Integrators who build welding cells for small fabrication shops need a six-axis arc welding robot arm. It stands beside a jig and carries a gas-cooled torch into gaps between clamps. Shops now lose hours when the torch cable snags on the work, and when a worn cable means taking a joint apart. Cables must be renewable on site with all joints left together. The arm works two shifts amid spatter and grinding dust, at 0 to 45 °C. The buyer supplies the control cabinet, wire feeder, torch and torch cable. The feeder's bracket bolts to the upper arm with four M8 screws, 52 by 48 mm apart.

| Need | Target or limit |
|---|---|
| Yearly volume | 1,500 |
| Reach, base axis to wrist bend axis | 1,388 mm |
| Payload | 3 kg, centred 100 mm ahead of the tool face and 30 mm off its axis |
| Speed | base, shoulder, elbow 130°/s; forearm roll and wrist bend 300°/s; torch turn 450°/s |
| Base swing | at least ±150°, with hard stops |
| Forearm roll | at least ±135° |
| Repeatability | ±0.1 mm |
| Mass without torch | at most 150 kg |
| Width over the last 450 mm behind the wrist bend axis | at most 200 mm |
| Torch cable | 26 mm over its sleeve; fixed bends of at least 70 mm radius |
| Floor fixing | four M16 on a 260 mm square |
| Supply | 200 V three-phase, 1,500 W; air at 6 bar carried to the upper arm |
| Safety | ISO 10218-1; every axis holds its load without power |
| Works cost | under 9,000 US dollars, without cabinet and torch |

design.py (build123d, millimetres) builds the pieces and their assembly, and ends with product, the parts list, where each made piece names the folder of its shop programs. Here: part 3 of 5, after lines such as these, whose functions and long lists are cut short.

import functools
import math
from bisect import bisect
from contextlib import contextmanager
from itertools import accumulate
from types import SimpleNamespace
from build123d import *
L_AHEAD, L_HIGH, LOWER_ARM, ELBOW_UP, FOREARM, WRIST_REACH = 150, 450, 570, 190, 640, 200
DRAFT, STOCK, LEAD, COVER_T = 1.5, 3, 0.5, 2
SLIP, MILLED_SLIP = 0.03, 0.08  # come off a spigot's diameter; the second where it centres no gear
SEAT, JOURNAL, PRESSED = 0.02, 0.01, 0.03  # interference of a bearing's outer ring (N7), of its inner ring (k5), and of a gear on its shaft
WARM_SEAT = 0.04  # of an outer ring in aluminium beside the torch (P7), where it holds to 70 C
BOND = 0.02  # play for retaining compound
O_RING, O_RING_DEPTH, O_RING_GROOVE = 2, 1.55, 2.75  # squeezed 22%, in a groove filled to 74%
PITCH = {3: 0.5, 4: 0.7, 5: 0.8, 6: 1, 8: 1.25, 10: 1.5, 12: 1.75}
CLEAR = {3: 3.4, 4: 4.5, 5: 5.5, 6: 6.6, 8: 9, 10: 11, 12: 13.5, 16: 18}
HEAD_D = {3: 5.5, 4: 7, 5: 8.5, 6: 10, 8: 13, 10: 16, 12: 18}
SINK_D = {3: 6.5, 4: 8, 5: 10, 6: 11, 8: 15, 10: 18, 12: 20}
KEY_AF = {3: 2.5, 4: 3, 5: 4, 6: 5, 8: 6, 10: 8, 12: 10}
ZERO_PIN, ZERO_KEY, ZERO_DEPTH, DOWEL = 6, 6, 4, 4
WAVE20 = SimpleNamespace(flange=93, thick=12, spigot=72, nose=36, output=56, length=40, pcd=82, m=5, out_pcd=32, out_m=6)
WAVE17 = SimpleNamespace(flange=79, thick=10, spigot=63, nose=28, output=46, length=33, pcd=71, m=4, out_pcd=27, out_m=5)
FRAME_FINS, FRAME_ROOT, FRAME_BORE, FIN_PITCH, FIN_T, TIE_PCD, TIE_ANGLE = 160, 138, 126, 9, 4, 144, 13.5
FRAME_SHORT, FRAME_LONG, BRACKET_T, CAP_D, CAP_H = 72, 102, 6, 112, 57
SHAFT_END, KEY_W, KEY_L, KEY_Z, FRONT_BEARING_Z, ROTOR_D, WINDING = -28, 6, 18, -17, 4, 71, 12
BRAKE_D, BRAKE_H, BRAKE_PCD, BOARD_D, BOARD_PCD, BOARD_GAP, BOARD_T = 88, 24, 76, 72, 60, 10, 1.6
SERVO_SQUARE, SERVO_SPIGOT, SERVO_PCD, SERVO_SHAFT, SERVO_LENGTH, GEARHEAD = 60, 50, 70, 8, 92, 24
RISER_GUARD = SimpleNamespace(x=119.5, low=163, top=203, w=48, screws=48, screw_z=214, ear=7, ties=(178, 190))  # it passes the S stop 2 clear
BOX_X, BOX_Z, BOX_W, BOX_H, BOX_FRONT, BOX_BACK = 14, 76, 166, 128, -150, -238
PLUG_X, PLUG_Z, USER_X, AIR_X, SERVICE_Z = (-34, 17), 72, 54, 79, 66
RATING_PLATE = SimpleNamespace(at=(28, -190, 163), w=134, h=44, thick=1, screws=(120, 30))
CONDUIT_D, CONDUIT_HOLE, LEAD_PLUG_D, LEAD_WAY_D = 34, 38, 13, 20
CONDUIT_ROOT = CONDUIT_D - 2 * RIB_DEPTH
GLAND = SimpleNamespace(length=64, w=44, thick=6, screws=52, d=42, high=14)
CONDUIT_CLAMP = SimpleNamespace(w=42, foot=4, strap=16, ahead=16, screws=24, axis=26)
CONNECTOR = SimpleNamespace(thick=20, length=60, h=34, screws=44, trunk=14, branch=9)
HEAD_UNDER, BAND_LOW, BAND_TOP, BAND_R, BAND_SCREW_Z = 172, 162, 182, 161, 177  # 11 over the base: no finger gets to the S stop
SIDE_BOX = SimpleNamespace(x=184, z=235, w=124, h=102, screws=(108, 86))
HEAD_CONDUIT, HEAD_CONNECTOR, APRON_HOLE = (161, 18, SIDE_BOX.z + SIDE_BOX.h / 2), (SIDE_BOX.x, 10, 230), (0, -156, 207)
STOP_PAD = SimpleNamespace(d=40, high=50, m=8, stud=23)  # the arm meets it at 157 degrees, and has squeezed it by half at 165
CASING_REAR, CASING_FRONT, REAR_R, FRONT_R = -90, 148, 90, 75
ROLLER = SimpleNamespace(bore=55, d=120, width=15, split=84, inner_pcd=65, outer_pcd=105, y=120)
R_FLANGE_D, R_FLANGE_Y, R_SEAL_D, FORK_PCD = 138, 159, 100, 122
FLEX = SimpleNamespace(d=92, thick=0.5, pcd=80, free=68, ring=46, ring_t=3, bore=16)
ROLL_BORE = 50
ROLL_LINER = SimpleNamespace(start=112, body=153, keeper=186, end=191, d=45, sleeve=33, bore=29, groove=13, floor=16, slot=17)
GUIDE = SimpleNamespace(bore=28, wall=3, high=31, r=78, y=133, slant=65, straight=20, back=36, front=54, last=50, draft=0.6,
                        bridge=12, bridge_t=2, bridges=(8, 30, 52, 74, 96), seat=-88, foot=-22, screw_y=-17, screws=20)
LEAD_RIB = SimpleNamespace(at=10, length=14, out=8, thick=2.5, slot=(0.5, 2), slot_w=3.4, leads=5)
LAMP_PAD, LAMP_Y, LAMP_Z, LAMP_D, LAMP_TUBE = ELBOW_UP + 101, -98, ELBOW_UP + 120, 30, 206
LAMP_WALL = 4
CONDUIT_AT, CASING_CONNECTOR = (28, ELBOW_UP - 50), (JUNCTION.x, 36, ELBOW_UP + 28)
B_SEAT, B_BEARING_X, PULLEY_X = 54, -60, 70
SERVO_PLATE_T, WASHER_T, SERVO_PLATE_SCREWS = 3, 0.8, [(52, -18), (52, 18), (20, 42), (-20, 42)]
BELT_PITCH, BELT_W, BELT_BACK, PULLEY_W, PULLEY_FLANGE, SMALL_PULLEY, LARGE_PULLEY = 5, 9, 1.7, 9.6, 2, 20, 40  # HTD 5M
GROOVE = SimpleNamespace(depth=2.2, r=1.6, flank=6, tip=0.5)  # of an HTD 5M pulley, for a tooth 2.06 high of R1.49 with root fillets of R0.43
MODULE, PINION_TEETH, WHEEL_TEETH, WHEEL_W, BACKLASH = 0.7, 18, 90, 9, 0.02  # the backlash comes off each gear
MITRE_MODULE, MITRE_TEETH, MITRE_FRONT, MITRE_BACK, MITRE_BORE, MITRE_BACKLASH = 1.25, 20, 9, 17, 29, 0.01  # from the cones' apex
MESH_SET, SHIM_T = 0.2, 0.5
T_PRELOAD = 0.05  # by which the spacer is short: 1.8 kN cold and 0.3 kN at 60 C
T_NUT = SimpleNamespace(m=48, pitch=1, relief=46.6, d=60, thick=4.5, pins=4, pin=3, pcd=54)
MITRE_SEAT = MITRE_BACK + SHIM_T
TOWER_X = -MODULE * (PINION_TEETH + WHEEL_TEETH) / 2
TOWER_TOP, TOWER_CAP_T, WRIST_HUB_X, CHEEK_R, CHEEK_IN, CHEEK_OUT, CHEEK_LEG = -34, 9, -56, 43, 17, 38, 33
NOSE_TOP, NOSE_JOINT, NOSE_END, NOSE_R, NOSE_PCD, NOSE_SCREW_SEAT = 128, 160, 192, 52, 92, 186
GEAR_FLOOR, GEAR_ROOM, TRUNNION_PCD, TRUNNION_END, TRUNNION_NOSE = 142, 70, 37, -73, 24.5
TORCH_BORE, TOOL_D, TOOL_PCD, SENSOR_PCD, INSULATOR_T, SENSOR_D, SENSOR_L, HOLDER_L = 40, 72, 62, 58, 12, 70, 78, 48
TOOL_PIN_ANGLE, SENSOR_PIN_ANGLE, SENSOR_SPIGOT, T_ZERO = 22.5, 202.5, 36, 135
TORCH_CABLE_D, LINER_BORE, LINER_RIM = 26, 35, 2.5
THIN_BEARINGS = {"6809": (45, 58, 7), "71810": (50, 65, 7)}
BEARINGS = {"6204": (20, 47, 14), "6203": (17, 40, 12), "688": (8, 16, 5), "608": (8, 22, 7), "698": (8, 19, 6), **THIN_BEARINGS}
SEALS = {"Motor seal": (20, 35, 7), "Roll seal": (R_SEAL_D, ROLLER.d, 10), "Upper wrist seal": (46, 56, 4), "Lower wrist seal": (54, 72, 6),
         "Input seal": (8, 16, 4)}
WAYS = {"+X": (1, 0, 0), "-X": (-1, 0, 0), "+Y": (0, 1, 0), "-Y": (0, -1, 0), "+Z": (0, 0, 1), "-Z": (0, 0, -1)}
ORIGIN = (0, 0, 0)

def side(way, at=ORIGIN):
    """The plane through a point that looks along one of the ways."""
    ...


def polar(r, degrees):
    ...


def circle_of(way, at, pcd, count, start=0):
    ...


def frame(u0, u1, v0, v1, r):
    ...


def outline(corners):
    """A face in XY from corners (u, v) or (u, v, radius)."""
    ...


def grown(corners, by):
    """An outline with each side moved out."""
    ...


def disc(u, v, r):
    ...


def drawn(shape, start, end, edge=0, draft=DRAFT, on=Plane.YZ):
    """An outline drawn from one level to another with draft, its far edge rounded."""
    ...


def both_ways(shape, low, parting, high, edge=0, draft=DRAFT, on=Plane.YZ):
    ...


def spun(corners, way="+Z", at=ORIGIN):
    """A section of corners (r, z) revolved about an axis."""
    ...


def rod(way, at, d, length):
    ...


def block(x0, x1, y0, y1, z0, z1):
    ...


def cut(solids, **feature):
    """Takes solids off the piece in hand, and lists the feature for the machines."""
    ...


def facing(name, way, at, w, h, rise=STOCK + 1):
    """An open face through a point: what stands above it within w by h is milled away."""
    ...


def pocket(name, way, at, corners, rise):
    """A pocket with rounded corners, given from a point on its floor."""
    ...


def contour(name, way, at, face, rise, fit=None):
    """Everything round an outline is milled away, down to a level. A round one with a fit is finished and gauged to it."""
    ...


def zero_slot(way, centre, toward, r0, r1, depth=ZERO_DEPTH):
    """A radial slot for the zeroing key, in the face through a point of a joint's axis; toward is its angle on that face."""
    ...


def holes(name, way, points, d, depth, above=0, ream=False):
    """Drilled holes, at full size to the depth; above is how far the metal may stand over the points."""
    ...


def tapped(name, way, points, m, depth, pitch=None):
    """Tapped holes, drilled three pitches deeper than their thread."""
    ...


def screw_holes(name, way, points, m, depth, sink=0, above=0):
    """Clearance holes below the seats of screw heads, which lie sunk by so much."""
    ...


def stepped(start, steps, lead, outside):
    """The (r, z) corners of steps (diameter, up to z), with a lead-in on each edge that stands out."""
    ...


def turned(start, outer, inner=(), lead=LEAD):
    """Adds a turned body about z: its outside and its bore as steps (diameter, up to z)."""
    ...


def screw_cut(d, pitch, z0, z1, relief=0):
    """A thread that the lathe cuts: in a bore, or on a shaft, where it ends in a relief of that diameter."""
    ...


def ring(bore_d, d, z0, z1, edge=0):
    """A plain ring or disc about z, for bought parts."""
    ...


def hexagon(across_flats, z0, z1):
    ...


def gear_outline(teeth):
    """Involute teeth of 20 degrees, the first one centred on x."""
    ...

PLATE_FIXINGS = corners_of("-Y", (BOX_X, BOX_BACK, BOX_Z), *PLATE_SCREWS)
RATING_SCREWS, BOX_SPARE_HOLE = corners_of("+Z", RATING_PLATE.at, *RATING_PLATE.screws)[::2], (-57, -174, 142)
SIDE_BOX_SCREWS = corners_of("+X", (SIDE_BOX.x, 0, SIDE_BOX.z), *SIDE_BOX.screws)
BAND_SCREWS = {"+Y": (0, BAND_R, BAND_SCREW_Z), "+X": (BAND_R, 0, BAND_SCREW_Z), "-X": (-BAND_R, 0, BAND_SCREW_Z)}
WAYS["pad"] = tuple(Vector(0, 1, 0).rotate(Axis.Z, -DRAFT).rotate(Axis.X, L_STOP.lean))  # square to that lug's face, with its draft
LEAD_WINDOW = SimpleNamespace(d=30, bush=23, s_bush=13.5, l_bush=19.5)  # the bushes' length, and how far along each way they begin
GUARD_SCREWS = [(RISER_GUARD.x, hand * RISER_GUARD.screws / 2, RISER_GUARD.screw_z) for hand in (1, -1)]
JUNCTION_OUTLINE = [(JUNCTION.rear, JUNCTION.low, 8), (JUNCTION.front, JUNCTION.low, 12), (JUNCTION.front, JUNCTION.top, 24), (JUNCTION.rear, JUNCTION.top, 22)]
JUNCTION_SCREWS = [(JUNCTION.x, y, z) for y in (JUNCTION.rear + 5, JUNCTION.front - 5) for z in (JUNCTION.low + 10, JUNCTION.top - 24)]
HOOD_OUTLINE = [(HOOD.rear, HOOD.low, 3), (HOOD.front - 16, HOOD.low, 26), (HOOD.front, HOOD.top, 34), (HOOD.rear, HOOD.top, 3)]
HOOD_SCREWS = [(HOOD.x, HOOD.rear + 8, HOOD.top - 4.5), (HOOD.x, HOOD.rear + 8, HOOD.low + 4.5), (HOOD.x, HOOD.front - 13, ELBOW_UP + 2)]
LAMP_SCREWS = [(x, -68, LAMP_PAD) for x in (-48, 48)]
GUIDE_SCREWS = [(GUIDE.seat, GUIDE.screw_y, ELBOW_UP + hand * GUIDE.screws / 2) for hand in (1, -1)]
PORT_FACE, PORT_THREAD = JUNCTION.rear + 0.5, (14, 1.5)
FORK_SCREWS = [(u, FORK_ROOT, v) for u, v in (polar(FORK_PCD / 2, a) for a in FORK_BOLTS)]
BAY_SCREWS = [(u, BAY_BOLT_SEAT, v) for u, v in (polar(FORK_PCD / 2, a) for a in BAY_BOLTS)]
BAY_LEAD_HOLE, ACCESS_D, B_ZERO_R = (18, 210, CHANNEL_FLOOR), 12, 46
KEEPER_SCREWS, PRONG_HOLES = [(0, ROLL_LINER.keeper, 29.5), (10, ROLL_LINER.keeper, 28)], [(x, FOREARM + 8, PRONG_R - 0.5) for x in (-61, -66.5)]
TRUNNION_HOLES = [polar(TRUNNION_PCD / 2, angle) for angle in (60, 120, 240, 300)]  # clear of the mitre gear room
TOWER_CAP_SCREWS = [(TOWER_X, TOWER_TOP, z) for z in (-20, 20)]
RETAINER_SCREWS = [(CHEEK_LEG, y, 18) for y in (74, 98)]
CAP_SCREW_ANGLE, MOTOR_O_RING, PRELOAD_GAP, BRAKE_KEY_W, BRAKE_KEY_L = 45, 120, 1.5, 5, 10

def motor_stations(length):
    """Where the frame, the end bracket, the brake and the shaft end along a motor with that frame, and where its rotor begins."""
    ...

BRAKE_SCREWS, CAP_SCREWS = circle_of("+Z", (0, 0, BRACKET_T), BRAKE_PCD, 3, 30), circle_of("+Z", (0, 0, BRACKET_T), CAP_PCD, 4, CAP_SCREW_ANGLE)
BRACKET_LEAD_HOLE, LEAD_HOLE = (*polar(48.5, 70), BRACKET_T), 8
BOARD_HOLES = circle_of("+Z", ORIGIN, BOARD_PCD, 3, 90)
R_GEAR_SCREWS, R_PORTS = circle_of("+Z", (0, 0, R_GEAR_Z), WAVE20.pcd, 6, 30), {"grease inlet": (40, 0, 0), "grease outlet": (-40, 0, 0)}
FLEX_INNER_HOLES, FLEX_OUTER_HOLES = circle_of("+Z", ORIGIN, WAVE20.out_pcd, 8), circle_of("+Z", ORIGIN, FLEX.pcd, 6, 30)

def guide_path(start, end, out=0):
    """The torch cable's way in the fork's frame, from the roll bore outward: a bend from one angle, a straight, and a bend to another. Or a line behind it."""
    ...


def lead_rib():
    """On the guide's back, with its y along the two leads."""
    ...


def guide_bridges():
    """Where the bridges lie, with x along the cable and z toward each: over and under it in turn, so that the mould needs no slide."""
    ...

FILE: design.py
def bridge_relief(plane):
    """The room under a bridge, which is drawn from the guide's other side."""
    g = GUIDE
    return drawn(frame(-g.bridge / 2 - 1, g.bridge / 2 + 1, -g.bore / 2 - 0.9, g.bore / 2 + 0.9, 1), -g.high / 2, g.high / 2 - g.bridge_t, 0, g.draft, plane)


def guide_moulding():
    g, rib, middle = GUIDE, LEAD_RIB, (GUIDE.bore + GUIDE.wall) / 2
    pivot = guide_path(g.back, g.last)[2].arc_center
    back = guide_path(g.back, g.slant - math.degrees(math.acos((pivot.X - g.seat + g.wall / 2) / (g.r - middle))), middle)
    walls = [*back, Edge.make_line(back[2] @ 1, ((back[2] @ 1).X, g.foot))], guide_path(g.front, g.last, -middle)
    with BuildPart() as guide:
        for wall in walls:
            add(both_ways(Face(Wire(wall).offset_2d(g.wall / 2)), -g.high / 2, 0, g.high / 2, 0, g.draft, Plane.XY))
        for plane in guide_bridges():
            add(drawn(frame(-g.bridge / 2, g.bridge / 2, -middle, middle, 0), g.high / 2 - g.bridge_t, g.high / 2, 0, g.draft, plane))
            add(bridge_relief(plane), mode=Mode.SUBTRACT)
        plan = Face(outline(frame(-g.wall / 2, rib.out, -rib.length / 2, rib.length / 2, 1)).outer_wire(),
                    [outline(frame(*rib.slot, -rib.slot_w / 2, rib.slot_w / 2, 0)).outer_wire()])
        extrude(plan.moved(lead_rib()), rib.thick / 2, both=True)
    return guide.part


def make_cable_guide():
    """Two walls hold the torch cable on bends of three diameters from the hood to the roll liner, in the gap that the crank's bar never enters, and keep
    the wrist's leads off it. The back wall ends in a foot on the hood's inner wall; it comes out with the hood's cover off. In the fork's frame"""
    with BuildPart() as guide:
        add(guide_moulding())
        screw_holes("guide screws", "-X", [(x - GUIDE.wall, y, z - ELBOW_UP) for x, y, z in GUIDE_SCREWS], 4, GUIDE.wall)
    return guide.part


R_FLANGE_SEAT = R_FLANGE_Y - 9


def make_roll_flange():
    """Its z is the fork's y."""
    face = ROLLER.y + ROLLER.width
    with BuildPart() as flange:
        turned(face - 3, [(ROLLER.bore - SLIP, face), (78, face + 2), (R_SEAL_D, CASING_FRONT + 1), (R_FLANGE_D - MILLED_SLIP, R_FLANGE_Y)],
               [(ROLL_BORE, ROLL_LINER.body), (ROLL_LINER.d, R_FLANGE_Y)])
        screw_holes("bearing screws", "+Z", circle_of("+Z", (0, 0, R_FLANGE_SEAT), ROLLER.inner_pcd, 8, 22.5), 5, R_FLANGE_SEAT - face, sink=9)
        tapped("fork screws", "+Z", [(x, -z, R_FLANGE_Y) for x, _, z in FORK_SCREWS + BAY_SCREWS], 6, 12)
    return flange.part


def pulley_d(teeth):
    return teeth * BELT_PITCH / math.pi - 1.14


PULLEY_RECESS = -TRUNNION_END + SHIM_T - PULLEY_X
PULLEY_SCREW_Z = {"Small pulley": PULLEY_W / 2, "Large pulley": PULLEY_W - 2.4}


def groove_wall(d, off=0):
    """A groove along x in a rim of diameter d, or the line that lies so far off it. From -y to +y: the three points of the tip's round, of the bottom's
    and of the other tip's; straight flanks join them."""
    g, centre = GROOVE, Vector(d / 2 - GROOVE.depth + GROOVE.r, 0)
    flank, across = Vector(*polar(1, g.flank)), Vector(*polar(1, g.flank + 90))
    foot = centre + across * (g.r + g.tip)
    tip = foot + flank * (math.sqrt(foot.dot(flank) ** 2 - foot.dot(foot) + (d / 2 - g.tip) ** 2) - foot.dot(flank))
    half = [centre + across * (g.r - off), *(tip + way.normalized() * (g.tip + off) for way in (-across, tip.normalized() - across, tip))]
    points = [*((p.X, -p.Y) for p in half[::-1]), (centre.X - g.r + off, 0), *((p.X, p.Y) for p in half)]
    return points[:3], points[3:6], points[6:]


def pulley(teeth, screw_z, recess=0):
    """Teeth from z = 0 up to one flange; a belt's two pulleys face opposite ways. The large one is dished over the trunnion's nose."""
    d, length = pulley_d(teeth), PULLEY_W + PULLEY_FLANGE
    with BuildPart() as wheel:
        turned(0, [(d, PULLEY_W), (d + 5, length)], [(TRUNNION_NOSE + 1.5, recess)] * bool(recess) + [(SERVO_SHAFT, length)], 0.3)
        first, bottom, last = groove_wall(d)
        mouth_ = Wire.make_polygon([last[2], *((x * 1.1, y * 1.1) for x, y in (last[2], first[0])), first[0]], close=False)
        walls = [*(Edge.make_three_point_arc(*arc) for arc in (first, bottom, last)), Edge.make_line(first[2], bottom[0]), Edge.make_line(bottom[2], last[0])]
        groove = Solid.extrude(Face(Wire([*walls, *mouth_.edges()])), (0, 0, PULLEY_W))
        cut([groove.rotate(Axis.Z, 360 * k / teeth) for k in range(teeth)], kind="grooves", name="teeth", way="-Z", at=(0, 0, PULLEY_W),
            count=teeth, d=d, rise=PULLEY_W)
        holes("way of the set screw", "+X", [(d / 2, 0, screw_z)], CLEAR[4], d / 2 - 12.5)
        tapped("set screw", "+X", [(12.5, 0, screw_z)], 4, 10)
    return wheel.part


def make_small_pulley():
    return pulley(SMALL_PULLEY, PULLEY_SCREW_Z["Small pulley"])


def make_large_pulley():
    return pulley(LARGE_PULLEY, PULLEY_SCREW_Z["Large pulley"], PULLEY_RECESS)


TRUNNION_L = WRIST_HUB_X - TRUNNION_END
TRUNNION_RIM = WRIST_HUB_X + PULLEY_X - 0.7
TRUNNION_SEAT = TRUNNION_RIM - 3.3
TRUNNION_STEPS = MITRE_SEAT - TOWER_X + WRIST_HUB_X + BEARINGS["608"][2], TRUNNION_L - BEARINGS["698"][2]


def make_trunnion():
    """Carries the wrist in the left prong's bearing, and the T input shaft in two of its own with a lip seal between; z runs out from the wrist's hub."""
    large = BEARINGS["6809"]
    with BuildPart() as trunnion:
        turned(-2.5, [(MITRE_BORE - SLIP, 0), (large[0] + JOURNAL, WRIST_HUB_X - B_BEARING_X + large[2]), (49, TRUNNION_RIM), (TRUNNION_NOSE, TRUNNION_L)],
               [(BEARINGS["608"][1], TRUNNION_STEPS[0]), (SEALS["Input seal"][1], TRUNNION_STEPS[1]), (BEARINGS["698"][1], TRUNNION_L)], 0.3)
        screw_holes("screws", "+Z", [(*p, TRUNNION_SEAT) for p in TRUNNION_HOLES], 3, TRUNNION_SEAT, sink=3.3)
    return trunnion.part


SHAFT_FLAT = SERVO_SHAFT / 2 - 0.5
INPUT_SHAFT_L = PULLEY_X + PULLEY_W + PULLEY_FLANGE + TOWER_X - MITRE_FRONT - 0.5
TOWER_SHAFT_L, PINION_Y, PINION_W = 147.5, GEAR_FLOOR + 1, 14


def make_input_shaft():
    """From the mitre gear's front at z = 0 to the large pulley, with a flat for each."""
    with BuildPart() as shaft:
        turned(0, [(SERVO_SHAFT - BOND, INPUT_SHAFT_L)], lead=0.3)
        pocket("flat for the mitre gear", "+X", (SHAFT_FLAT, 0, 0), frame(-12, 12, -8, MITRE_BACK - MITRE_FRONT - 0.5, 4), 1)
        pocket("flat for the pulley", "+X", (SHAFT_FLAT, 0, INPUT_SHAFT_L), frame(-12, 12, -8, 8, 4), 1)
        tapped("end screw", "-Z", [ORIGIN], 4, 9)
    return shaft.part


def make_tower_shaft():
    """From the mitre gear's front at z = 0 to the pinion's seat."""
    with BuildPart() as shaft:
        turned(0, [(SERVO_SHAFT - BOND, TOWER_SHAFT_L - PINION_W - 1), (6.02, TOWER_SHAFT_L)], lead=0.3)
        pocket("flat for the mitre gear", "+X", (SHAFT_FLAT, 0, 0), frame(-12, 12, -8, MITRE_BACK - MITRE_FRONT - 0.5, 4), 1)
        tapped("end screw", "-Z", [ORIGIN], 4, 9)
    return shaft.part


def teeth_on(teeth, z0, z1):
    """Hobs the blank in hand between two heights."""
    gaps = ring(0, MODULE * (teeth + 6), z0, z1).cut(Solid.extrude(gear_outline(teeth).moved(Pos(0, 0, z0)), (0, 0, z1 - z0)))
    cut(gaps, kind="teeth", way=None, teeth=teeth, z0=z0, z1=z1)


def make_t_pinion():
    """Pressed on the tower shaft, both ground to 0.005, where it holds five times its peak torque; its nose bears on the lower bearing."""
    with BuildPart() as pinion:
        turned(-1, [(10.4, 0), (MODULE * (PINION_TEETH + 2), PINION_W)], [(6, PINION_W)], 0.2)
        teeth_on(PINION_TEETH, 0, PINION_W)
    return pinion.part


T_BEARING, UPPER_BEARING_Y, LOWER_BEARING_Y = BEARINGS["71810"], NOSE_JOINT + 1, NOSE_END - 15
SPACER_L, WHEEL_L, RING_SHOULDER = LOWER_BEARING_Y - UPPER_BEARING_Y - T_BEARING[2] - T_PRELOAD, 13.5, 54
WHEEL_Y, NUT_THREAD = UPPER_BEARING_Y + T_PRELOAD - WHEEL_L, (GEAR_FLOOR + 1, GEAR_FLOOR + 5)


def make_t_wheel():
    """Pressed on the hollow shaft, and clamped between the nut and the bearing pair."""
    with BuildPart() as wheel:
        turned(0, [(MODULE * (WHEEL_TEETH + 2), WHEEL_W), (RING_SHOULDER, WHEEL_L)], [(T_BEARING[0] + JOURNAL - PRESSED, WHEEL_L)], 0.3)
        teeth_on(WHEEL_TEETH, 0, WHEEL_W)
    return wheel.part


def make_bearing_spacer():
    """Lies between the inner rings. It is ground to the gap that is measured there once the outer rings are in, less T_PRELOAD."""
    with BuildPart() as spacer:
        turned(0, [(RING_SHOULDER, SPACER_L)], [(T_BEARING[0] + 0.1, SPACER_L)], 0.2)
    return spacer.part


def make_bearing_nut():
    """Drawn to 40 N m with a pin spanner, and set with thread-locking compound."""
    n = T_NUT
    with BuildPart() as nut:
        turned(0, [(n.d, n.thick)], [(n.m, n.thick)], 0.3)
        screw_cut(n.m, n.pitch, 0, n.thick)
        holes("holes for the spanner", "-Z", circle_of("-Z", ORIGIN, n.pcd, n.pins), n.pin, n.thick + 0.5)
    return nut.part


LINER_SEAT = LINER_RIM + 2.7
TOOL_PIN, SENSOR_PIN = polar(TOOL_PCD / 2, TOOL_PIN_ANGLE), polar(SENSOR_PCD / 2, SENSOR_PIN_ANGLE)


def make_cable_liner():
    """Keeps the torch cable off the wrist's metal; the insulator shuts its rim in. Its z is the wrist's y."""
    seat = WRIST_REACH - LINER_SEAT
    with BuildPart() as liner:
        turned(NOSE_TOP - 4, [(TORCH_BORE - 0.3, seat), (TORCH_BORE + 5.6, seat + LINER_RIM)], [(LINER_BORE, seat + LINER_RIM)])
    return liner.part


def make_hollow_shaft():
    """The T output; its z is the wrist's y. The tool flange has a register, a pin hole and four M4 on TOOL_PCD, round the torch cable's bore."""
    n, (start, end) = T_NUT, NUT_THREAD
    with BuildPart() as shaft:
        turned(NOSE_TOP + 4, [(SEALS["Upper wrist seal"][0], start), (n.m, end + 2 * n.pitch), (T_BEARING[0] + JOURNAL, LOWER_BEARING_Y + T_BEARING[2]),
                              (SEALS["Lower wrist seal"][0], NOSE_END + 1), (TOOL_D, WRIST_REACH)],
               [(TORCH_BORE, WRIST_REACH - LINER_SEAT), (TORCH_BORE + 6, WRIST_REACH)])
        screw_cut(n.m, n.pitch, start, end, n.relief)
        tapped("tool screws", "+Z", circle_of("+Z", (0, 0, WRIST_REACH), TOOL_PCD, 4), 4, 8.5)
        holes("pin hole", "+Z", [(*TOOL_PIN, WRIST_REACH)], DOWEL, WRIST_REACH - NOSE_END, ream=True)
        zero_slot("+Z", (0, 0, WRIST_REACH), T_ZERO, TOOL_D / 2 - 5, TOOL_D / 2 + 7, WRIST_REACH - NOSE_END - 0.5)
    return shaft.part


def make_nose():
    """The housing of the T bearings; its z is the wrist's y."""
    seat, seal = T_BEARING[1] - WARM_SEAT, SEALS["Lower wrist seal"]
    with BuildPart() as nose:
        turned(NOSE_JOINT - 2, [(GEAR_ROOM - MESH_SET, NOSE_JOINT), (105, NOSE_JOINT + 20), (121, NOSE_END)],
               [(seat, UPPER_BEARING_Y + T_BEARING[2]), (61, LOWER_BEARING_Y), (seat, NOSE_END - seal[2]), (seal[1], NOSE_END)])
        screw_holes("screws", "+Z", circle_of("+Z", (0, 0, NOSE_SCREW_SEAT), NOSE_PCD, 8, 22.5), 4, NOSE_SCREW_SEAT - NOSE_JOINT,
                    sink=NOSE_END - NOSE_SCREW_SEAT)
        contour("flange", "+Z", (0, 0, NOSE_JOINT + 19), outline([(-54, -51.5, 36), (54, -51.5, 36), (54, 54, 54), (-54, 54, 54)]), 14)
        zero_slot("+Z", (0, 0, NOSE_END), T_ZERO, 38.5, 60)
    return nose.part


def make_tower_cap():
    """z runs out from the tower's top."""
    with BuildPart() as cap:
        add(block(-21, 21, -28, 28, -4, TOWER_CAP_T + 1))
        facing("top", "+Z", (0, 0, TOWER_CAP_T), 46, 60)
        contour("outline", "+Z", (0, 0, -0.5), outline(frame(-17.5, 17.5, -26, 26, 11)), TOWER_CAP_T + 1)
        facing("end of the spigot", "-Z", (0, 0, -3), 46, 60)
        contour("spigot", "-Z", ORIGIN, disc(0, 0, (MITRE_BORE - SLIP) / 2), 3)
        screw_holes("screws", "+Z", [(0, z, 4.5) for _, _, z in TOWER_CAP_SCREWS], 4, 4.5, sink=TOWER_CAP_T - 4.5)
        tapped("grease nipple", "+Z", [(0, 0, TOWER_CAP_T)], 6, 10)
    return cap.part


def make_insulator():
    """Keeps the welding current off the wrist. A register and a dowel on each side bring the torch back to the same point."""
    with BuildPart() as insulator:
        turned(-2.5, [(TORCH_BORE + 6 - SLIP, 0), (TOOL_D, INSULATOR_T)], [(SENSOR_SPIGOT, INSULATOR_T)])
        screw_holes("flange screws", "+Z", circle_of("+Z", (0, 0, 6), TOOL_PCD, 4), 4, 6, sink=INSULATOR_T - 6)
        tapped("sensor screws", "+Z", circle_of("+Z", (0, 0, INSULATOR_T), SENSOR_PCD, 4, 45), 4, INSULATOR_T + 1.5)
        holes("dowel holes", "+Z", [(*p, INSULATOR_T) for p in (TOOL_PIN, SENSOR_PIN)], DOWEL, INSULATOR_T + 1.5, ream=True)
    return insulator.part


LAMP_FIXINGS, LAMP_LEAD_X = (4, 46), 62


def make_lamp_tube():
    """Along z, with its screws and its lead on the -y side."""
    with BuildPart() as tube:
        add(ring(LAMP_D - 2 * LAMP_WALL, LAMP_D, -LAMP_TUBE / 2, LAMP_TUBE / 2))
        tapped("bracket screws", "-Y", [(0, -LAMP_D / 2, z) for z in LAMP_FIXINGS], 4, LAMP_WALL + 2)
        holes("way of the lead", "-Y", [(0, -LAMP_D / 2, LAMP_LEAD_X)], LEAD_HOLE, LAMP_WALL + 1.5)
    return tube.part


# ================================================================ Sheet pieces
def blank(corners, round_holes=(), windows=()):
    """A flat outline less round holes (u, v, d) and windows."""
    return Face(outline(corners).outer_wire(), [disc(u, v, d / 2).outer_wire() for u, v, d in round_holes] + [outline(w).outer_wire() for w in windows])


def flat_cover(face, thick=COVER_T):
    with BuildPart() as cover:
        extrude(face, thick, dir=(0, 0, 1))
    return cover.part


def pair(at, apart):
    """Two points of an upright cover, side by side."""
    return [(at[-2] + hand * apart / 2, at[-1]) for hand in (1, -1)]


def side_box_blank():
    return blank(frame(-SIDE_BOX.w / 2, SIDE_BOX.w / 2, SIDE_BOX.z - SIDE_BOX.h / 2, SIDE_BOX.z + SIDE_BOX.h / 2, 8),
                 [(*p[-2:], CLEAR[4]) for p in SIDE_BOX_SCREWS + pair(HEAD_CONNECTOR, CONNECTOR.screws)])


def riser_guard_blank():
    """In the head's y and z."""
    g = RISER_GUARD
    inner, outer, top = g.screws / 2 - g.ear - 1, g.screws / 2 + g.ear - 1, g.screw_z + g.ear
    half = [(g.w / 2, g.low, 4), (g.w / 2, g.top - 1, 2), (outer, g.top + 3, 2), (outer, top, 6), (inner, top, 6), (inner, g.top, 3)]
    return blank(half + [(-y, z, r) for y, z, r in half[::-1]], [(y, z, CLEAR[4]) for _, y, z in GUARD_SCREWS],
                 [frame(y - 1.1, y + 1.1, z - 3, z + 3, 1) for y in (LOOM[0] - 0.6, LOOM[1] + 0.6) for z in g.ties])


def make_riser_guard():
    """Shuts the harness's notch against the S stop, and is the moving end of the loop, which is tied to its back.
    It is screwed on and lifted out through the side box."""
    return flat_cover(riser_guard_blank())


LOOM = (-11, 13, 12)  # the four lines behind the guard: from and to in y, and how thick
LAMP_ENTRY = (-18, ELBOW_UP + 24)


def junction_blank():
    fixings = JUNCTION_SCREWS + pair(CASING_CONNECTOR, CONNECTOR.screws) + pair(CONDUIT_AT, GLAND.screws)
    return blank(JUNCTION_OUTLINE, [*((*p[-2:], CLEAR[4]) for p in fixings), (*CONDUIT_AT, CONDUIT_HOLE), (*LAMP_ENTRY, LEAD_PLUG_D + 1)])


def hood_blank():
    return blank(HOOD_OUTLINE, [(y, z, CLEAR[4]) for _, y, z in HOOD_SCREWS])


def make_side_box_cover():
    return flat_cover(side_box_blank())


def make_junction_cover():
    return flat_cover(junction_blank())


def make_hood_cover():
    return flat_cover(hood_blank())


def rating_plate_blank():
    r = RATING_PLATE
    return blank(frame(-r.w / 2, r.w / 2, -r.h / 2, r.h / 2, 2), [(x - r.at[0], y - r.at[1], CLEAR[3]) for x, y, _ in RATING_SCREWS])


def make_rating_plate():
    return flat_cover(rating_plate_blank(), RATING_PLATE.thick)


def liner_keeper_blank():
    """In the fork's x and z; its lower edge lies in the roll liner's slot."""
    return blank([(-8, ROLL_LINER.slot, 1), (24, ROLL_LINER.slot, 2), (17, 35, 12), (-8, 35, 3)], [(x, z, CLEAR[3]) for x, _, z in KEEPER_SCREWS])


def make_liner_keeper():
    return flat_cover(liner_keeper_blank())


def round_blank(d, *patterns):
    """A disc with the flex plate's centre hole, and patterns (points, screw size)."""
    screws_ = [disc(x, y, CLEAR[m] / 2).outer_wire() for points, m in patterns for x, y, _ in points]
    return Face(disc(0, 0, d / 2).outer_wire(), [disc(0, 0, FLEX.bore / 2).outer_wire(), *screws_])


def flex_plate_blank():
    return round_blank(FLEX.d, (FLEX_INNER_HOLES, WAVE20.out_m), (FLEX_OUTER_HOLES, 5))


def make_flex_plate():
    """Passes the R reducer's torque to the crank and gives along the axis, so that the roll bearing alone locates the fork:
    0.1 of mismatch puts 0.4 kN on the reducer. Its inner screws are tightened last, through the roll bore."""
    return flat_cover(flex_plate_blank(), FLEX.thick)


def clamp_ring_blank():
    return round_blank(FLEX.ring, (FLEX_INNER_HOLES, WAVE20.out_m))


def make_clamp_ring():
    return flat_cover(clamp_ring_blank(), FLEX.ring_t)


PLATE_T, PLUG_SCREWS, BATTERY_AT, BATTERY_SCREWS = 4, 92, (66, 106), 30


def connector_plate_blank():
    """In the base's x and z."""
    fixings = [(x, z, CLEAR[4]) for x, _, z in PLATE_FIXINGS] + [(BATTERY_AT[0] + u * BATTERY_SCREWS / 2, BATTERY_AT[1], CLEAR[3]) for u in (-1, 1)]
    fixings += [(x, SERVICE_Z, 12.3) for x in (USER_X, AIR_X)]
    return blank(frame(BOX_X - BOX_W / 2, BOX_X + BOX_W / 2, BOX_Z - BOX_H / 2, BOX_Z + BOX_H / 2, 4), fixings,
                 [frame(x - 14, x + 14, PLUG_Z - 34, PLUG_Z + 34, 3) for x in PLUG_X])


def make_connector_plate():
    with BuildPart() as plate:
        extrude(connector_plate_blank(), PLATE_T, dir=(0, 0, 1))
        tapped("socket screws", "+Z", [(x, PLUG_Z + v * PLUG_SCREWS / 2, PLATE_T) for x in PLUG_X for v in (-1, 1)], 4, PLATE_T + 1.5)
    return plate.part


def servo_plate_blank():
    """About the motor's axis; its slots let the belt be tensioned"""
    corners = [(-34, -32, 4), (59, -32, 4), (59, 49, 10), (-34, 49, 4)]
    fixings = [(u, v, CLEAR[5]) for u, v, _ in circle_of("+Z", ORIGIN, SERVO_PCD, 4, 45)]
    return blank(corners, [(0, 0, SERVO_SPIGOT + 0.3), *fixings], [frame(u - 4, u + 4, v - 2.25, v + 2.25, 2.25) for u, v in SERVO_PLATE_SCREWS])


def make_servo_plate():
    return flat_cover(servo_plate_blank(), SERVO_PLATE_T)


BAND_GAP, BAND_START = 1, 10  # degrees


def make_waist_band():
    with BuildPart() as band:
        revolve(outline(frame(BAND_R, BAND_R + COVER_T, BAND_LOW, BAND_TOP, 0)).moved(Rot(0, 0, BAND_START) * Plane.XZ.location), Axis.Z, 360 - BAND_GAP)
        for way, at in BAND_SCREWS.items():
            add(rod(way, Vector(at) - Vector(WAYS[way]), CLEAR[4], 4), mode=Mode.SUBTRACT)
    return band.part


def folded(face, thick, at, radius, angle, flap):
    """A sheet on z = 0 that folds down along the line x = at. The flap is drawn from the end of the bend, where it starts at x = 0."""
    width = [v.Y for v in face.vertices() if abs(v.X - at) < 1e-6]
    hinge = Axis((at, 0, -radius), (0, 1, 0))
    edge = outline(frame(min(width), max(width), 0, thick, 0)).moved(Plane.YZ.offset(at).location)
    with BuildPart() as sheet:
        extrude(face, thick, dir=(0, 0, 1))
        add(Solid.revolve(edge, angle, hinge))
        add(Solid.extrude(flap.moved(Pos(at, 0, 0)), (0, 0, thick)).rotate(hinge, angle))
    return sheet.part


LAMP_BRACKET = SimpleNamespace(thick=4, at=72, radius=4, angle=14, ties=(10, 54))


def lamp_bracket_faces():
    """In the casing's x and y: the foot under the lamp, and the arm that guides the lead."""
    b = LAMP_BRACKET
    foot = [(-58, -56, 3), (-58, -80, 3), (-6, -80, 3), (-6, LAMP_Y - 9, 3), (55, LAMP_Y - 9, 3), (55, -84, 3), (b.at, -84), (b.at, -66), (58, -66, 2),
            (58, -56, 3)]
    fixings = [(x, y, CLEAR[5]) for x, y, _ in LAMP_SCREWS] + [(x, LAMP_Y, CLEAR[4]) for x in LAMP_FIXINGS]
    return blank(foot, fixings), blank([(0, -84), (60, -84, 3), (60, -66, 3), (0, -66)])


def make_lamp_bracket():
    b, (foot, arm) = LAMP_BRACKET, lamp_bracket_faces()
    return folded(foot, b.thick, b.at, b.radius, b.angle, arm)


RETAINER = SimpleNamespace(thick=3, at=36, radius=3, angle=90)


def retainer_faces():
    """x is the wrist's z and y its -y: the foot on the cheek's leg, and the bridge over the torch cable."""
    foot = blank([(10, -106, 3), (RETAINER.at, -106), (RETAINER.at, -56), (10, -56, 3)], [(z, -y, CLEAR[4]) for _, y, z in RETAINER_SCREWS])
    return foot, blank([(0, -106), (9, -106, 2), (11, -58, 3), (48, -58, 3), (48, -38, 3), (8, -38, 3), (5, -56), (0, -56)])


def make_cable_retainer():
    r, (foot, bridge) = RETAINER, retainer_faces()
    return folded(foot, r.thick, r.at, r.radius, r.angle, bridge)


# ================================================================ Bought parts
def bought(*solids, less=()):
    """One bought part from plain solids."""
    with BuildPart() as part:
        add(list(solids))
        if less:
            add(list(less), mode=Mode.SUBTRACT)
    return part.part


def bores(points, d, z0, z1):
    return [rod("+Z", (x, y, z0), d, z1 - z0) for x, y, _ in points]


def thread(d, start, end, male=False, pitch=None):
    return {"male": male, "d": d, "pitch": pitch or PITCH[d], "from": list(start), "to": list(end)}


def threads_at(points, d, z0, z1):
    return [thread(d, (x, y, z0), (x, y, z1)) for x, y, _ in points]


def shank(m, length):
    return spun([(0, -length), (0.45 * m, -length), (m / 2, 0.05 * m - length), (m / 2, 0), (0, 0)])


def make_cap_screw(m, length):
    r = HEAD_D[m] / 2
    return bought(shank(m, length), spun([(0, 0), (r, 0), (r, 0.9 * m), (r - 0.09 * m, m), (0, m)]), less=[hexagon(KEY_AF[m], 0.45 * m, m)])


def make_button_screw(m, length):
    r, h = 0.95 * m, 0.55 * m
    return bought(shank(m, length), spun([(0, 0), (r, 0), (r, 0.15 * h), (0.82 * r, 0.65 * h), (0.41 * r, h), (0, h)]),
                  less=[hexagon(KEY_AF[m] - 0.5, 0.4 * h, h)])


def make_set_screw(m, length):
    return bought(shank(m, length), less=[hexagon(m / 2, -2, 0)])


def make_washer(bore_d, d, thick):
    return bought(ring(bore_d, d, 0, thick))


def make_dowel(d, length):
    return bought(ring(0, d, 0, length, 0.4))


def make_bearing_ring(name, outer):
    bore_d, d, width = BEARINGS[name]
    split = bore_d + 0.32 * (d - bore_d)
    if name not in THIN_BEARINGS:
        return bought(ring(split + 0.5, d, 0, width, 0.3) if outer else ring(bore_d, split, 0, width, 0.3))
    balls = ring(split - 0.5, (split + d) / 2, width / 3, 2 * width / 3)
    if outer:
        return bought(ring(split + 0.5, d, 0, width, 0.3), less=[ring(0, (split + d) / 2 + 0.1, width / 3 - 0.05, 2 * width / 3 + 0.05)])
    return bought(ring(bore_d, split, 0, width, 0.3), balls)


def make_seal(name):
    """A radial lip seal: a cased ring, open toward z = 0, whose lip lies on the shaft."""
    bore_d, d, w = SEALS[name]
    r, out = bore_d / 2 - 0.15, d / 2 + 0.1
    return bought(spun([(out - 1.2, 0), (out - 0.3, 0), (out, 0.5), (out, w - 0.4), (out - 0.4, w), (r + 1, w), (r, 0.4 * w), (r, 0.25 * w), (r + 1.2, 0.2 * w),
                        (r + 2, w - 1.2), (out - 1.2, w - 1.2)]))


def make_cycloid_o_ring(rv):
    """It seals the case's spigot in its register."""
    return bought(Solid.make_torus((rv.spigot - SLIP + O_RING) / 2 - O_RING_DEPTH, O_RING / 2, Plane.XY.offset(rv.seat - 6)))


def make_cycloid_case(rv):
    """The pin ring with its two main bearings."""
    r, s, f = rv.carrier / 2 + 0.2, (rv.spigot - SLIP) / 2, rv.flange / 2
    race = (rv.seat + 4, rv.seat + 16)
    groove = [(s - deep, rv.seat - 6 + hand * O_RING_GROOVE / 2) for deep, hand in ((0, -1), (O_RING_DEPTH, -1), (O_RING_DEPTH, 1), (0, 1))]
    section_ = [(r, rv.start), (s - 1, rv.start), (s, rv.start + 1), *groove, (s, rv.seat), (f - 1, rv.seat), (f, rv.seat + 1), (f, rv.heads - 1),
                (f - 1, rv.heads), (s, rv.heads),
                (s, rv.nose), (r, rv.nose), (r, race[1]), (r + 4, race[1]), (r + 4, race[0]), (r, race[0])]
    screws = circle_of("+Z", ORIGIN, rv.case_pcd, rv.count, 11.25)
    sunk = bores(screws, SINK_D[rv.case_m], rv.heads - rv.sink, rv.nose) if rv.sink else []
    return bought(spun(section_), less=bores(screws, CLEAR[rv.case_m], rv.seat, rv.heads) + sunk)


def cycloid_threads(rv):
    return threads_at(circle_of("+Z", ORIGIN, rv.out_pcd, 6), rv.out_m, rv.length, rv.length - 2 * rv.out_m - 4)

def make_cycloid_carrier(rv):
    """The output with its crankshafts and their two spur gears."""
    r, race, wheel = (rv.carrier - MILLED_SLIP) / 2, (rv.seat + 4.2, rv.seat + 15.8), rv.carrier / 2 - 12
    body = spun([(0, 22), (13, 22), (13, 11), (r, 11), (r, race[0]), (r + 4, race[0]), (r + 4, race[1]), (r, race[1]), (r, rv.length - 0.6),
                 (r - 0.6, rv.length), (rv.room / 2, rv.length), (rv.room / 2, rv.length - 4), (0, rv.length - 4)])
    ways = bores(circle_of("+Z", ORIGIN, rv.room - 6, 2, 90), 5, 0, rv.length)
    spurs = [ring(0, d, z0, z1).moved(Pos(hand * (10.2 + wheel / 2), 0, 0)) for hand in (1, -1) for d, z0, z1 in ((wheel, 1, 10), (16, 10, 11))]
    return bought(body, *spurs, less=bores(circle_of("+Z", ORIGIN, rv.out_pcd, 6), rv.out_m, rv.length - 2 * rv.out_m - 4, rv.length) + ways)


def make_input_gear(rv):
    """On the motor's z; it comes with its reducer."""
    tip = -rv.gap - 12
    body = spun([(0, tip), (9.5, tip), (10, tip + 0.5), (10, SHAFT_END - 5), (17, SHAFT_END - 3), (17, -6), (0, -6)])
    return bought(body, less=[rod("+Z", (0, 0, SHAFT_END), 19, 30), rod("+Z", (0, 0, tip), CLEAR[6], 60), block(0, 12.3, -KEY_W / 2, KEY_W / 2, SHAFT_END, 0)])


def make_key(w, length):
    return bought(Solid.extrude(outline(frame(-w / 2, w / 2, -length / 2, length / 2, w / 2)), (0, 0, w)))


def make_o_ring(d):
    """In a face groove that is sunk along z."""
    return bought(Solid.make_torus((d + O_RING_GROOVE) / 2, O_RING / 2, Plane.XY.offset(O_RING_DEPTH - O_RING / 2)))


def make_spring_washer():
    bow = spun([(140, -25), (140.4, -25), (140.4, 25), (140, 25)], "+Y", (0, 0, -140.4))
    return bought(bow & ring(33, 39.5, -3, 1))


def make_stator(length):
    stack = motor_stations(length).stack
    windings = spun(frame(39, 57, -WINDING, stack + WINDING, 4))
    return bought(ring(ROTOR_D + 1, FRAME_BORE - 0.1, 0, stack, 0.5), windings)


def make_rotor(length):
    return bought(ring(22, ROTOR_D, 0, motor_stations(length).stack, 0.5))


BRAKE_THREADS = threads_at(BOARD_HOLES, 3, BRAKE_H, BRAKE_H - 8)


def make_brake_body():
    """Magnet, springs and plates, round a slot for the friction disc."""
    body = spun([(14, 0), (BRAKE_D / 2, 0), (BRAKE_D / 2, BRAKE_H - 1), (BRAKE_D / 2 - 1, BRAKE_H), (14, BRAKE_H), (14, 8.2), (32.4, 8.2),
                 (32.4, 3.8), (14, 3.8)])
    return bought(body, less=bores(BRAKE_SCREWS, CLEAR[4], 0, BRAKE_H) + bores(BOARD_HOLES, 3, BRAKE_H - 8, BRAKE_H))


def make_brake_disc():
    """Its hub floats on the key."""
    return bought(ring(15, 24, 0, 12, 0.3), ring(20, 64, 4, 8), less=[block(0, 9.8, -BRAKE_KEY_W / 2, BRAKE_KEY_W / 2, 0, 12)])


def make_magnet():
    return bought(ring(0, 6, 0, 2.5, 0.2))


def make_motor_plug(plug):
    """A screwed receptacle with its angled plug, whose lead leaves along x."""
    outlet = (0, 0, plug.axis)
    return bought(shank(plug.m, 6), hexagon(plug.flats, 0, 3), ring(0, plug.d, 3, plug.high, 1.5), rod("+X", outlet, plug.outlet, plug.reach),
                  less=[rod("+Z", (0, 0, -6), plug.m - 4, plug.axis + 6), rod("+X", outlet, plug.lead, plug.reach)])


SERVO_HOLES = circle_of("+Z", ORIGIN, SERVO_PCD, 4, 45)


def make_servo(length, tapped_flange):
    """Case of a 100 W servo with brake and encoder: its face on z = 0, its body behind, and on its back an angled plug whose lead leaves along -y."""
    h = SERVO_SQUARE / 2
    waist = [(u * a, v * b) for u, v, swap in ((1, 1, 0), (-1, 1, 1), (-1, -1, 0), (1, -1, 1)) for a, b in ((h, 11), (11, h))[::-1 if swap else 1]]
    parts = [Solid.extrude(outline(frame(-h, h, -h, h, 3)), (0, 0, 6)), Solid.extrude(outline(waist), (0, 0, length - 20)), ring(0, 54, 0, length, 2),
             ring(0, SERVO_SPIGOT - SLIP, -2.5, 0, 0.3), ring(0, LEAD_PLUG_D, length, length + 12, 1), rod("-Y", (0, 0, length + 6.5), 9, 10)]
    return bought(*parts, less=[*bores(SERVO_HOLES, 5 if tapped_flange else CLEAR[5], 0, 6), rod("+Z", (0, 0, -3), SERVO_SHAFT + 0.1, 13),
                                rod("+Z", (0, 0, 10), 30, 40)])


def make_servo_rotor():
    return bought(ring(0, SERVO_SHAFT, -25, 12, 0.3), ring(0, 29.6, 10.2, 49.8), less=[block(SHAFT_FLAT, 5, -5, 5, -25, -6)])


B_INPUT_BEARING, B_INPUT_SEATS = BEARINGS["698"], (-5.5, WAVE17.length - 15)  # in the input cover, and in the output flange


def make_wave_case(unit):
    """Circular spline and output bearing of a strain wave unit; z runs from the input side to the output."""
    r = unit.output / 2 + 0.2
    out, flange = (unit.spigot - SLIP) / 2, (unit.flange - SLIP) / 2
    section_ = [(r - 2, -3), (out, -3), (out, 0), (flange, 0), (flange, unit.thick), (out, unit.thick), (out, unit.nose - 0.5), (out - 0.5, unit.nose),
                (r, unit.nose), (r, unit.nose - 3), (r + 3, unit.nose - 3), (r + 3, unit.nose - 9), (r, unit.nose - 9), (r, unit.thick), (r - 2, unit.thick)]
    if unit is WAVE20:
        return bought(spun(section_), less=bores(R_GEAR_SCREWS, CLEAR[unit.m], 0, unit.thick))
    cover = spun([(B_INPUT_BEARING[1] / 2, -5.5), (unit.output / 2, -5.5), (unit.output / 2, -2), (12, -2), (12, 0.5), (B_INPUT_BEARING[1] / 2, 0.5)])
    ways = [Solid.make_cylinder(1.5, 22, Plane((0, hand * (flange + 1), 6.3), z_dir=(0, -3 * hand, -1))) for hand in (1, -1)]  # for grease, to the wave generator
    return bought(spun(section_), cover, less=bores(circle_of("+Z", ORIGIN, unit.pcd, 6), CLEAR[unit.m], 0, unit.thick) + ways)


def wave_holes(unit):
    return circle_of("+Z", ORIGIN, unit.out_pcd, 8 if unit is WAVE20 else 6)


def make_flexspline(unit):
    """The thin cup with the output flange."""
    r, cup = (unit.output - SLIP) / 2, unit.output / 2 - 2
    section_ = [(cup - 0.8, 0), (cup, 0), (cup, unit.thick + 2), (r, unit.thick + 2), (r, unit.nose - 8.8), (r + 3, unit.nose - 8.8), (r + 3, unit.nose - 3.2),
                (r, unit.nose - 3.2),
                (r, unit.length - 0.5), (r - 0.5, unit.length), (0, unit.length), (0, unit.length - 15), (cup - 0.8, unit.length - 15)]
    seat = [rod("+Z", (0, 0, B_INPUT_SEATS[1]), *B_INPUT_BEARING[1:]), rod("+Z", (0, 0, B_INPUT_SEATS[1]), 14, B_INPUT_BEARING[2] + 1)] * (unit is WAVE17)
    return bought(spun(section_), less=bores(wave_holes(unit), unit.out_m, unit.length - 12, unit.length) + seat)


GENERATOR_SCREW_Z = -4.5


def make_wave_generator(unit):
    """The cam in its thin bearing: with a hub for the motor's shaft, or on an input shaft of its own, whose two bearings take the belt's pull."""
    cam, flat = ring(0, unit.output - 6.6, 0, 9, 0.5), block(SHAFT_FLAT, 5, -5, 5, -18, 9)
    if unit is WAVE17:
        shaft = ring(0, SERVO_SHAFT, -17.5, B_INPUT_SEATS[1] + B_INPUT_BEARING[2], 0.3).cut(block(SHAFT_FLAT, 5, -5, 5, -18, -7))
        return bought(cam.moved(Pos(0, 0, 1.5)), shaft, ring(0, 10.5, B_INPUT_SEATS[0] + B_INPUT_BEARING[2], B_INPUT_SEATS[1]))
    return bought(cam, ring(0, 20, -9, 1, 0.5), less=[rod("+Z", (0, 0, -9), SERVO_SHAFT, 17).cut(flat), rod("+X", (0, 0, GENERATOR_SCREW_Z), 3, 11)])


def make_roller_ring(outer):
    """A crossed roller bearing with screw holes in both rings. The outer one carries a seal at each face, and a groove with two holes for grease."""
    w, r, out = ROLLER.width, ROLLER.split / 2, ROLLER.d / 2
    race = lambda x, lip: [(x - 2, 0), (x - 2, lip), (x, lip), (x, w / 2 - 3), (x + 3, w / 2), (x, w / 2 + 3), (x, w - lip), (x - 2, w - lip), (x - 2, w)]
    if outer:
        screws = circle_of("+Z", ORIGIN, ROLLER.outer_pcd, 8, 22.5)
        grease = [ring(ROLLER.d - 1.5, ROLLER.d + 1, w / 2 - 1.25, w / 2 + 1.25), rod("+X", (-out, 0, w / 2), 2, ROLLER.d)]
        return bought(spun(race(r + 0.2, 1) + stepped(0, [(ROLLER.d, w)], 0.6, True)[::-1]),
                      less=bores(screws, CLEAR[5], 0, w) + bores(screws, 9.5, w - 5.5, w) + grease)
    return bought(spun(race(r, 1.2) + stepped(0, [(ROLLER.bore, w)], 0.6, False)[::-1]),
                  less=bores(circle_of("+Z", ORIGIN, ROLLER.inner_pcd, 8, 22.5), CLEAR[5], 0, w))


def make_mitre_gear():
    """The apex of its cone is the origin, its hub points along z and its bore has a flat."""
    m, cone = MITRE_MODULE, MITRE_MODULE * MITRE_TEETH / math.sqrt(2)
    on_cone = lambda height, share=1: ((cone + height) * share / math.sqrt(2), (cone - height) * share / math.sqrt(2))
    toe = MITRE_FRONT * math.sqrt(2) / (cone + 1.25 * m) + 0.09
    front = on_cone(-1.6 * m, toe)
    body = [(0, MITRE_FRONT + 0.5), (front[0] - 1.2, MITRE_FRONT + 0.5), front, on_cone(m, toe), on_cone(m), on_cone(-2.8 * m), (10, MITRE_BACK - 1),
            (5.2, MITRE_BACK - 1), (5.2, MITRE_BACK), (0, MITRE_BACK)]
    involute = lambda r: math.tan(a := math.acos(min(cone * math.cos(math.radians(20)) / r, 1))) - a  # on the back cone, whose radius is the cone's length
    flank = [(h * m, (cone + h * m) * ((math.pi * m / 2 + MITRE_BACKLASH) / 2 / cone - involute(cone) + involute(cone + h * m))) for h in (-1.25, -0.7, -0.35, 0, 0.35, 0.7, 1.1)]
    gap = lambda share: Wire.make_polygon([(on_cone(h, share)[0], hand * w * share, on_cone(h, share)[1]) for hand in (1, -1) for h, w in flank[::hand]])
    gaps = [Solid.make_loft([gap(toe - 0.1), gap(1.1)], True).rotate(Axis.Z, 360 * k / MITRE_TEETH) for k in range(MITRE_TEETH)]
    return bought(spun(body), less=[*gaps, rod("+Z", ORIGIN, SERVO_SHAFT, 30).cut(block(SHAFT_FLAT, 5, -5, 5, 0, MITRE_BACK - 0.5))])


def make_belt(span, teeth):
    """From a small pulley at the origin to one with so many teeth at x = span."""
    r0, r1 = pulley_d(SMALL_PULLEY) / 2 + 0.02, pulley_d(teeth) / 2 + 0.02
    lean = 90 + math.degrees(math.asin((r1 - r0) / span))

    def loop(more):
        ends = [[Vector(x, 0) + Vector(*polar(r + more, hand * lean)) for hand in (1, -1)] for x, r in ((0, r0), (span, r1))]
        return Wire([Edge.make_three_point_arc(ends[0][0], (-r0 - more, 0), ends[0][1]), Edge.make_line(ends[0][1], ends[1][1]),
                     Edge.make_three_point_arc(ends[1][1], (span + r1 + more, 0), ends[1][0]), Edge.make_line(ends[1][0], ends[0][0])])
    run = range(18, int(span) - 22, BELT_PITCH)
    cogs = [rod("+Z", Vector(*polar(r0 - 0.4, hand * lean)) + Vector(*polar(s, hand * (lean - 90))), 2.8, BELT_W) for hand in (1, -1) for s in run]
    return bought(Solid.extrude(Face(loop(BELT_BACK), [loop(0)]), (0, 0, BELT_W)), *cogs)


def make_eye_bolt():
    """DIN 580 M10."""
    return bought(shank(10, 17), spun([(0, 0), (12.5, 0), (12.5, 3), (8, 8), (0, 8)]), Solid.make_torus(17.5, 5, side("+Y", (0, 0, 24))))


def make_grease_nipple():
    """DIN 71412 A, M6."""
    return bought(shank(6, 5.5), hexagon(7, 0, 3), spun([(0, 3), (2, 3), (2, 6), (3.2, 8, 1.5), (1.2, 10), (0, 10)]), less=[rod("+Z", (0, 0, -6), 1.5, 17)])


def make_relief_valve():
    """Its spout leans 45 degrees toward x."""
    lean = Pos(0, 0, 6) * Rot(0, 45, 0)
    return bought(shank(6, 5.5), hexagon(7, 0, 9), spun([(0, 0), (2, 0), (2, 7), (3, 7), (3, 12, 0.8), (0, 12)]).moved(lean),
                  less=[rod("+Z", (0, 0, -6), 2, 12.5), rod("+Z", ORIGIN, 1.9, 13).moved(lean)])


def make_lock_nut():
    return bought(hexagon(15, 0, 3), less=[rod("+Z", ORIGIN, 12, 3)])


def make_earth_lug(m):
    """Its tongue is bent up square, and its barrel stands at x = m + 3."""
    return bought(ring(0, 2 * m, 0, 0.8), block(m - 1, m + 1.2, -2, 2, 0, 0.8), block(m + 0.4, m + 1.2, -2, 2, 0, 8), rod("+Z", (m + 3, 0, 6), 5.2, 8),
                  less=[rod("+Z", ORIGIN, m + 0.3, 1), rod("+Z", (m + 3, 0, 8), m - 1, 7)])


STRAP = SimpleNamespace(floor=10, w=12.5, h=24, wide=8)


def make_harness_clamp():
    """A screwed foot, and over it along y the strap that grips the four lines, which run along z."""
    s = STRAP
    loop = frame(-s.w / 2, s.w / 2, s.floor, s.floor + s.h, 3)
    return bought(block(-6, 6, -6, s.floor, 0, 4), Solid.extrude(outline(grown(loop, 2)), (0, 0, s.wide)),
                  less=[rod("+Z", ORIGIN, CLEAR[4], 4), Solid.extrude(outline(loop), (0, 0, s.wide))])


def make_loom_tie():
    """Through two slots of the riser guard, whose back is x = 0, and round the lines behind it."""
    loop = frame(-LOOM[2], COVER_T, *LOOM[:2], 0)
    band = Face(outline(grown([(u, v, 0) for u, v, _ in loop], 1.2)).outer_wire(), [outline(loop).outer_wire()])
    return bought(Solid.extrude(band.moved(Pos(0, 0, -2)), (0, 0, 4)), block(-8, -2, LOOM[0] - 5, LOOM[0] - 0.5, -3, 3))


def make_lead_tie():
    """Through the slot of the cable guide's rib, and round the two leads that lie on its faces."""
    loop = frame(LEAD_RIB.slot[1], LEAD_RIB.out, -LEAD_RIB.thick / 2 - 6, LEAD_RIB.thick / 2 + 6, 2.5)
    band = Face(outline(grown(loop, 1)).outer_wire(), [outline(loop).outer_wire()])
    return bought(Solid.extrude(band.moved(Plane.XZ.offset(-1.25).location), (0, -2.5, 0)), block(LEAD_RIB.out + 0.5, LEAD_RIB.out + 4.5, -2.3, 2.3, -2.3, 2.3))


GLAND_HOLES = [(hand * GLAND.screws / 2, 0, 0) for hand in (1, -1)]


def make_conduit_gland(hole):
    g = GLAND
    flange = Solid.extrude(outline(frame(-g.length / 2, g.length / 2, -g.w / 2, g.w / 2, 8)), (0, 0, g.thick))
    return bought(flange, ring(0, g.d, 1, g.high, 0.8), less=[rod("+Z", ORIGIN, CONDUIT_ROOT, g.high), *bores(GLAND_HOLES, hole, 0, g.thick)])


CONDUIT_CLAMP_SCREWS = [(hand * CONDUIT_CLAMP.screws / 2, 0, CONDUIT_CLAMP.foot) for hand in (1, -1)]


def make_conduit_clamp():
    """A screwed foot, and ahead of it along y a saddle whose lid locks in the conduit's grooves; the lid is drawn shut"""
    c = CONDUIT_CLAMP
    foot = Solid.extrude(outline(frame(-c.w / 2, c.w / 2, -7, c.ahead + c.strap / 2, 6)), (0, 0, c.foot))
    saddle = outline([(-c.w / 2, 0), (c.w / 2, 0), (c.w / 2, c.axis + c.w / 2, 20), (-c.w / 2, c.axis + c.w / 2, 20)])
    return bought(foot, Solid.extrude(saddle.moved(Plane.XZ.offset(c.strap / 2 - c.ahead).location), (0, c.strap, 0)),
                  less=[rod("+Y", (0, 0, c.axis), CONDUIT_ROOT, 40), *bores(CONDUIT_CLAMP_SCREWS, CLEAR[5], 0, c.foot)])


LEAD_CLIP = SimpleNamespace(foot=0.8, out=10.2, leads=(4.1, 10.5))


def make_lead_clip():
    """A lined steel clip under a screw's head; two leads run through it along y."""
    c = LEAD_CLIP
    return bought(block(-4.5, c.out, -5, 5, 0, c.foot), block(c.out - 4.2, c.out + 4.2, -5, 5, 0, c.leads[1] + 4.1),
                  less=[rod("+Z", ORIGIN, CLEAR[5], 1), *[rod("+Y", (c.out, -5, z), 6, 10) for z in c.leads]])


def make_cable_tie():
    """Round the lamp bracket's arm, which runs along x, and the lead under it."""
    loop = [(-9, 0), (-2, -6), (2, -6), (9, 0), (9, LAMP_BRACKET.thick), (-9, LAMP_BRACKET.thick)]
    band = Face(outline(grown([(*p, 0.8) for p in loop], 1.2)).outer_wire(), [outline(loop).outer_wire()])
    return bought(Solid.extrude(band.moved(Plane.YZ.offset(-2).location), (4, 0, 0)), block(-3, 3, -14, -9.5, 0, 7))


def make_screw_plug():
    return bought(shank(PORT_THREAD[0], 9), ring(0, 20, 0, 4, 0.8), less=[hexagon(6, -2, 4)])


def make_stop_pad():
    """It takes up a run of L at full speed and reach, and is changed after such a run."""
    p = STOP_PAD
    return bought(shank(p.m, p.stud), spun([(0, 0), (p.d / 2, 0), (p.d / 2, p.high, 2), (0, p.high)]))


def make_blanking_plug():
    return bought(ring(0, ACCESS_D + 0.4, -6, 0, 0.6), ring(0, ACCESS_D + 1.6, 0, 1.5, 0.5))


def make_grommet(hole, bore_d):
    return bought(spun([(bore_d / 2, -COVER_T - 2), (hole / 2 + 1, -COVER_T - 1.5), (hole / 2 + 1.5, -COVER_T), (hole / 2, -COVER_T), (hole / 2, 0),
                        (hole / 2 + 2.5, 0), (hole / 2 + 2, 2), (bore_d / 2, 2)]))


def make_slotted_grommet():
    """It keeps spatter out, and goes round two leads after their plugs have passed the hole."""
    return bought(ring(0, LEAD_WAY_D + 0.4, -5, 0, 0.6), ring(0, LEAD_WAY_D + 3, 0, 1.2, 0.4),
                  less=[drawn(frame(-7.5, 7.5, -5, 5, 4), -6, 2, 0, 0, Plane.XY)])


def make_window_bush():
    """Keeps a motor's two leads off the cast edges of their window in the head."""
    return bought(ring(LEAD_WINDOW.d - 5, LEAD_WINDOW.d + 1, 0, LEAD_WINDOW.bush, 1))


def make_lead_bush():
    return bought(ring(6.1, LEAD_HOLE + 0.4, -BRACKET_T, 0, 0.3))


def make_port_plug():
    return bought(shank(PORT_THREAD[0], 8), hexagon(19, 0, 6), ring(0, 13, 6, 10, 1), less=[hexagon(5, 3, 10)])


def make_user_socket(m):
    """A round socket under its dust cap."""
    return bought(shank(m, 8), hexagon(m + 4, 0, 4), ring(0, m + 1, 4, 20, 1.5), ring(0, 7, 20, 26, 1))


ELBOW_STEM = SimpleNamespace(d=10, length=10, seat=12)


def make_air_outlet():
    """A straight coupling: the air tube is pushed into its back, and the elbow's stem into its front."""
    s = ELBOW_STEM
    return bought(shank(PORT_THREAD[0], 8), hexagon(24, 0, 7), ring(0, 20, 7, s.seat, 0.8),
                  less=[rod("+Z", (0, 0, -8), 6, 12), rod("+Z", (0, 0, s.seat - s.length), s.d, s.length)])


def make_air_elbow():
    """It is pushed in once the coupling is tight, and swivels there; its outlet points along y."""
    s, axis = ELBOW_STEM, (0, 0, 10)
    return bought(ring(0, s.d + 0.03, -s.length, 1, 0.5), ring(0, 20, 0, 20, 2), hexagon(17, 9, 24).moved(side("+Y", axis).location), rod("+Y", axis, 12, 28),
                  less=[rod("+Z", (0, 0, -s.length), 6, s.length + 10), rod("+Y", axis, 6, 28)])


def make_air_inlet():
    """A push-in fitting with its green dust sleeve."""
    return bought(shank(12, 8), hexagon(17, 0, 8), ring(0, 14, 8, 66, 1.5), less=[rod("+Z", (0, 0, -8), 6, 40)])


SOCKET_H, PLUG_H = 28, 122


def coding_pin(hand):
    """It stands on the right in the power connector and on the left in the signal connector, so that neither hood fits the other's housing."""
    return rod("+Z", (hand * 12, 30, SOCKET_H - 1), 4, 9)


def make_base_socket(hand):
    """A rectangular bulkhead housing with its locking lever; y runs along it."""
    foot = [(-21, -36, 2), (-6, -54, 6), (6, -54, 6), (21, -36, 2), (21, 36, 2), (6, 54, 6), (-6, 54, 6), (-21, 36, 2)]
    lever = [block(hand * 20.5 - 1.5, hand * 20.5 + 1.5, -24, 24, 8, SOCKET_H - 1) for hand in (1, -1)]
    return bought(Solid.extrude(outline(foot), (0, 0, 4)), Solid.extrude(outline(frame(-20, 20, -39, 39, 5)), (0, 0, SOCKET_H)), *lever,
                  block(-13, 13, -33, 33, -14, 0), coding_pin(hand),
                  less=bores([(0, v * PLUG_SCREWS / 2, 0) for v in (-1, 1)], CLEAR[4], 0, 4))
